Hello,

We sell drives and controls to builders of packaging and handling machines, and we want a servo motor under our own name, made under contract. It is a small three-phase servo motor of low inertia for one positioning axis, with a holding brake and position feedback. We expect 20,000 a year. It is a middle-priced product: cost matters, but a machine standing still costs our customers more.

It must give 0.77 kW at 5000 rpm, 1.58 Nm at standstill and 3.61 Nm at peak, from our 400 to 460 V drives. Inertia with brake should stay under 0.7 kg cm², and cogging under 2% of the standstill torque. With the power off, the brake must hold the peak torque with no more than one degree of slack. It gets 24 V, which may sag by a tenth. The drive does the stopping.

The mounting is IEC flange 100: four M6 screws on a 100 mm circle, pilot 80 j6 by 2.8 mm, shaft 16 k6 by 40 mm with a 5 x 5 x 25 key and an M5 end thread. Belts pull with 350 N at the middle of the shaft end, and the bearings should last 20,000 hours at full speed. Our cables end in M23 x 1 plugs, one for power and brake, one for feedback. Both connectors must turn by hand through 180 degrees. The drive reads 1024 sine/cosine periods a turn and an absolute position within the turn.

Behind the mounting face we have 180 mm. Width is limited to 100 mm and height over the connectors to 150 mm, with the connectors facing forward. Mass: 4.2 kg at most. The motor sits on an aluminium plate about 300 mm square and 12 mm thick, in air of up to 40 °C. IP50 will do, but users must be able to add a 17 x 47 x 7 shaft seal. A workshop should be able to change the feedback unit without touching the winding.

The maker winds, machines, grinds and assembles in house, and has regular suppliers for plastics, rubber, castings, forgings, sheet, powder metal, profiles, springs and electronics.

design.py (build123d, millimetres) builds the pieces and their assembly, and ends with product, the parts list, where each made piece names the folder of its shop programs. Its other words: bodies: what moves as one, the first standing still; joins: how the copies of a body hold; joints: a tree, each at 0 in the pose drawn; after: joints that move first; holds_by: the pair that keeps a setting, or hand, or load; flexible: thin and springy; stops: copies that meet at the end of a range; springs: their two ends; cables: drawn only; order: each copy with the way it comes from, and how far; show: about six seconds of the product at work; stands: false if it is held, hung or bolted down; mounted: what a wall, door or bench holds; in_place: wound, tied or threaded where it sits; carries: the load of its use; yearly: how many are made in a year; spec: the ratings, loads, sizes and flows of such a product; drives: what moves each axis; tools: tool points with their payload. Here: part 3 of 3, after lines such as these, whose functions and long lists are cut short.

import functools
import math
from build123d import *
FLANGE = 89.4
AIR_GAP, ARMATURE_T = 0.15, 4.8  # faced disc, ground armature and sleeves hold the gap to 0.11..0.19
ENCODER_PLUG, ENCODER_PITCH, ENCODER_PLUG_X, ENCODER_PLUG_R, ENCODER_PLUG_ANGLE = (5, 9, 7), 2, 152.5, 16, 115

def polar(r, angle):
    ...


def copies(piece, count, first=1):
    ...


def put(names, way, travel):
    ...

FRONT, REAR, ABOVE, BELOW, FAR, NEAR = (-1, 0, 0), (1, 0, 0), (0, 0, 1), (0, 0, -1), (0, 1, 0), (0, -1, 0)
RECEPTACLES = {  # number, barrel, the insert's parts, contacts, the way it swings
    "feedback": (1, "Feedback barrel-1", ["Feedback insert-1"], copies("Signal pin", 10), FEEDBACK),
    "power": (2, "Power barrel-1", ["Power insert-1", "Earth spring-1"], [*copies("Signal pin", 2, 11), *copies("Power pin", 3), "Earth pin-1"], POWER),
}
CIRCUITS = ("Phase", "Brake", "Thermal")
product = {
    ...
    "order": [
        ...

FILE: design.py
        put("@front end", FRONT, 20), put(copies("Housing screw", 4), FRONT, 25),
        # The rotor goes in between the press's centres. Its end is in the front bearing 34 before the magnets reach the teeth.
        put("@rear end", REAR, 165), put(copies("Housing screw", 4, 5), REAR, 50), put("Front retaining ring-1", FRONT, 50),
        # Each hood is wired on the bench; its pigtails' plugs and the earth lug drop through neck and grommet as it goes on.
        *[
            step
            for name, (n, barrel, insert, pins, _) in RECEPTACLES.items()
            for step in (
                put(f"Neck grommet-{n}", ABOVE, 10), put(f"Base seal-{n}", ABOVE, 10),
                put([f"{piece}-{n}" for piece in ("Receptacle base", "Friction sleeve", "Neck seal", "Elbow neck")], ABOVE, 20),
                put(copies("Receptacle screw", 4, 4 * n - 3), ABOVE, 50),
                {"group": f"{name} contacts", "steps": [{"put": insert}, put(pins, REAR, 30)]},
                {"group": f"{name} hood", "steps": [{"put": [f"Elbow hood-{n}", barrel]}, put(f"Barrel ring-{n}", FRONT, 20), put(f"@{name} contacts", FRONT, 30)]},
                put(f"@{name} hood", ABOVE, 35), put(f"Hood screw-{n}", ABOVE, 15),
            )
        ],
        put("Earth lug-1", REAR, 30), put("Earth washer-1", REAR, 30), put("Earth screw-1", REAR, 35),
        put([f"{circuit} plug-1" for circuit in CIRCUITS], REAR, 40),
        put(["Encoder-1", "Encoder hub-1", "Torque arm-1"], REAR, 30), put("Encoder screw-1", REAR, 30), put(copies("Torque arm screw", 2), REAR, 30),
        {"put": ["Encoder plug-1"], "path": [[0, *[round(v, 2) for v in polar(5, ENCODER_PLUG_ANGLE)]], [15, 0, 0]]},
        put("Cover gasket-1", REAR, 10), put("Rear cover-1", REAR, 10), put(copies("Cover screw", 4), REAR, 15),
        put("Shaft key-1", FAR, 15), put("Warning label-1", NEAR, 10), put("Rating label-1", BELOW, 10),
    ],
    "show": [
        {"move": {"feedback swivel": 120, "power swivel": 120}, "seconds": 1},
        {"move": {"brake": AIR_GAP}, "seconds": 0.3},
        {"move": {"shaft": 1080}, "seconds": 2},
        {"move": {"shaft": 450}, "seconds": 1.2},
        {"move": {"shaft": 720}, "seconds": 0.6},
        {"move": {"brake": 0}, "seconds": 0.3},
        {"move": {"feedback swivel": 0, "power swivel": 0}, "seconds": 1},
    ],
    "stands": False,
    "mounted": ["Front flange-1"],
    "carries": [{"on": ["Shaft-1"], "newtons": 350}],
    "spec": {
        "size": [203, FLANGE, 132],
        "grams": 3700,
        "volts": 460,
        "watts": 770,
        "ip": 50,
        "mates": [["Front flange-1", "PCD 100"], ["Feedback barrel-1", "M23x1"], ["Power barrel-1", "M23x1"]],
        "loads": [{"joint": "shaft", "newton_metres": 3.61}],
    },
}
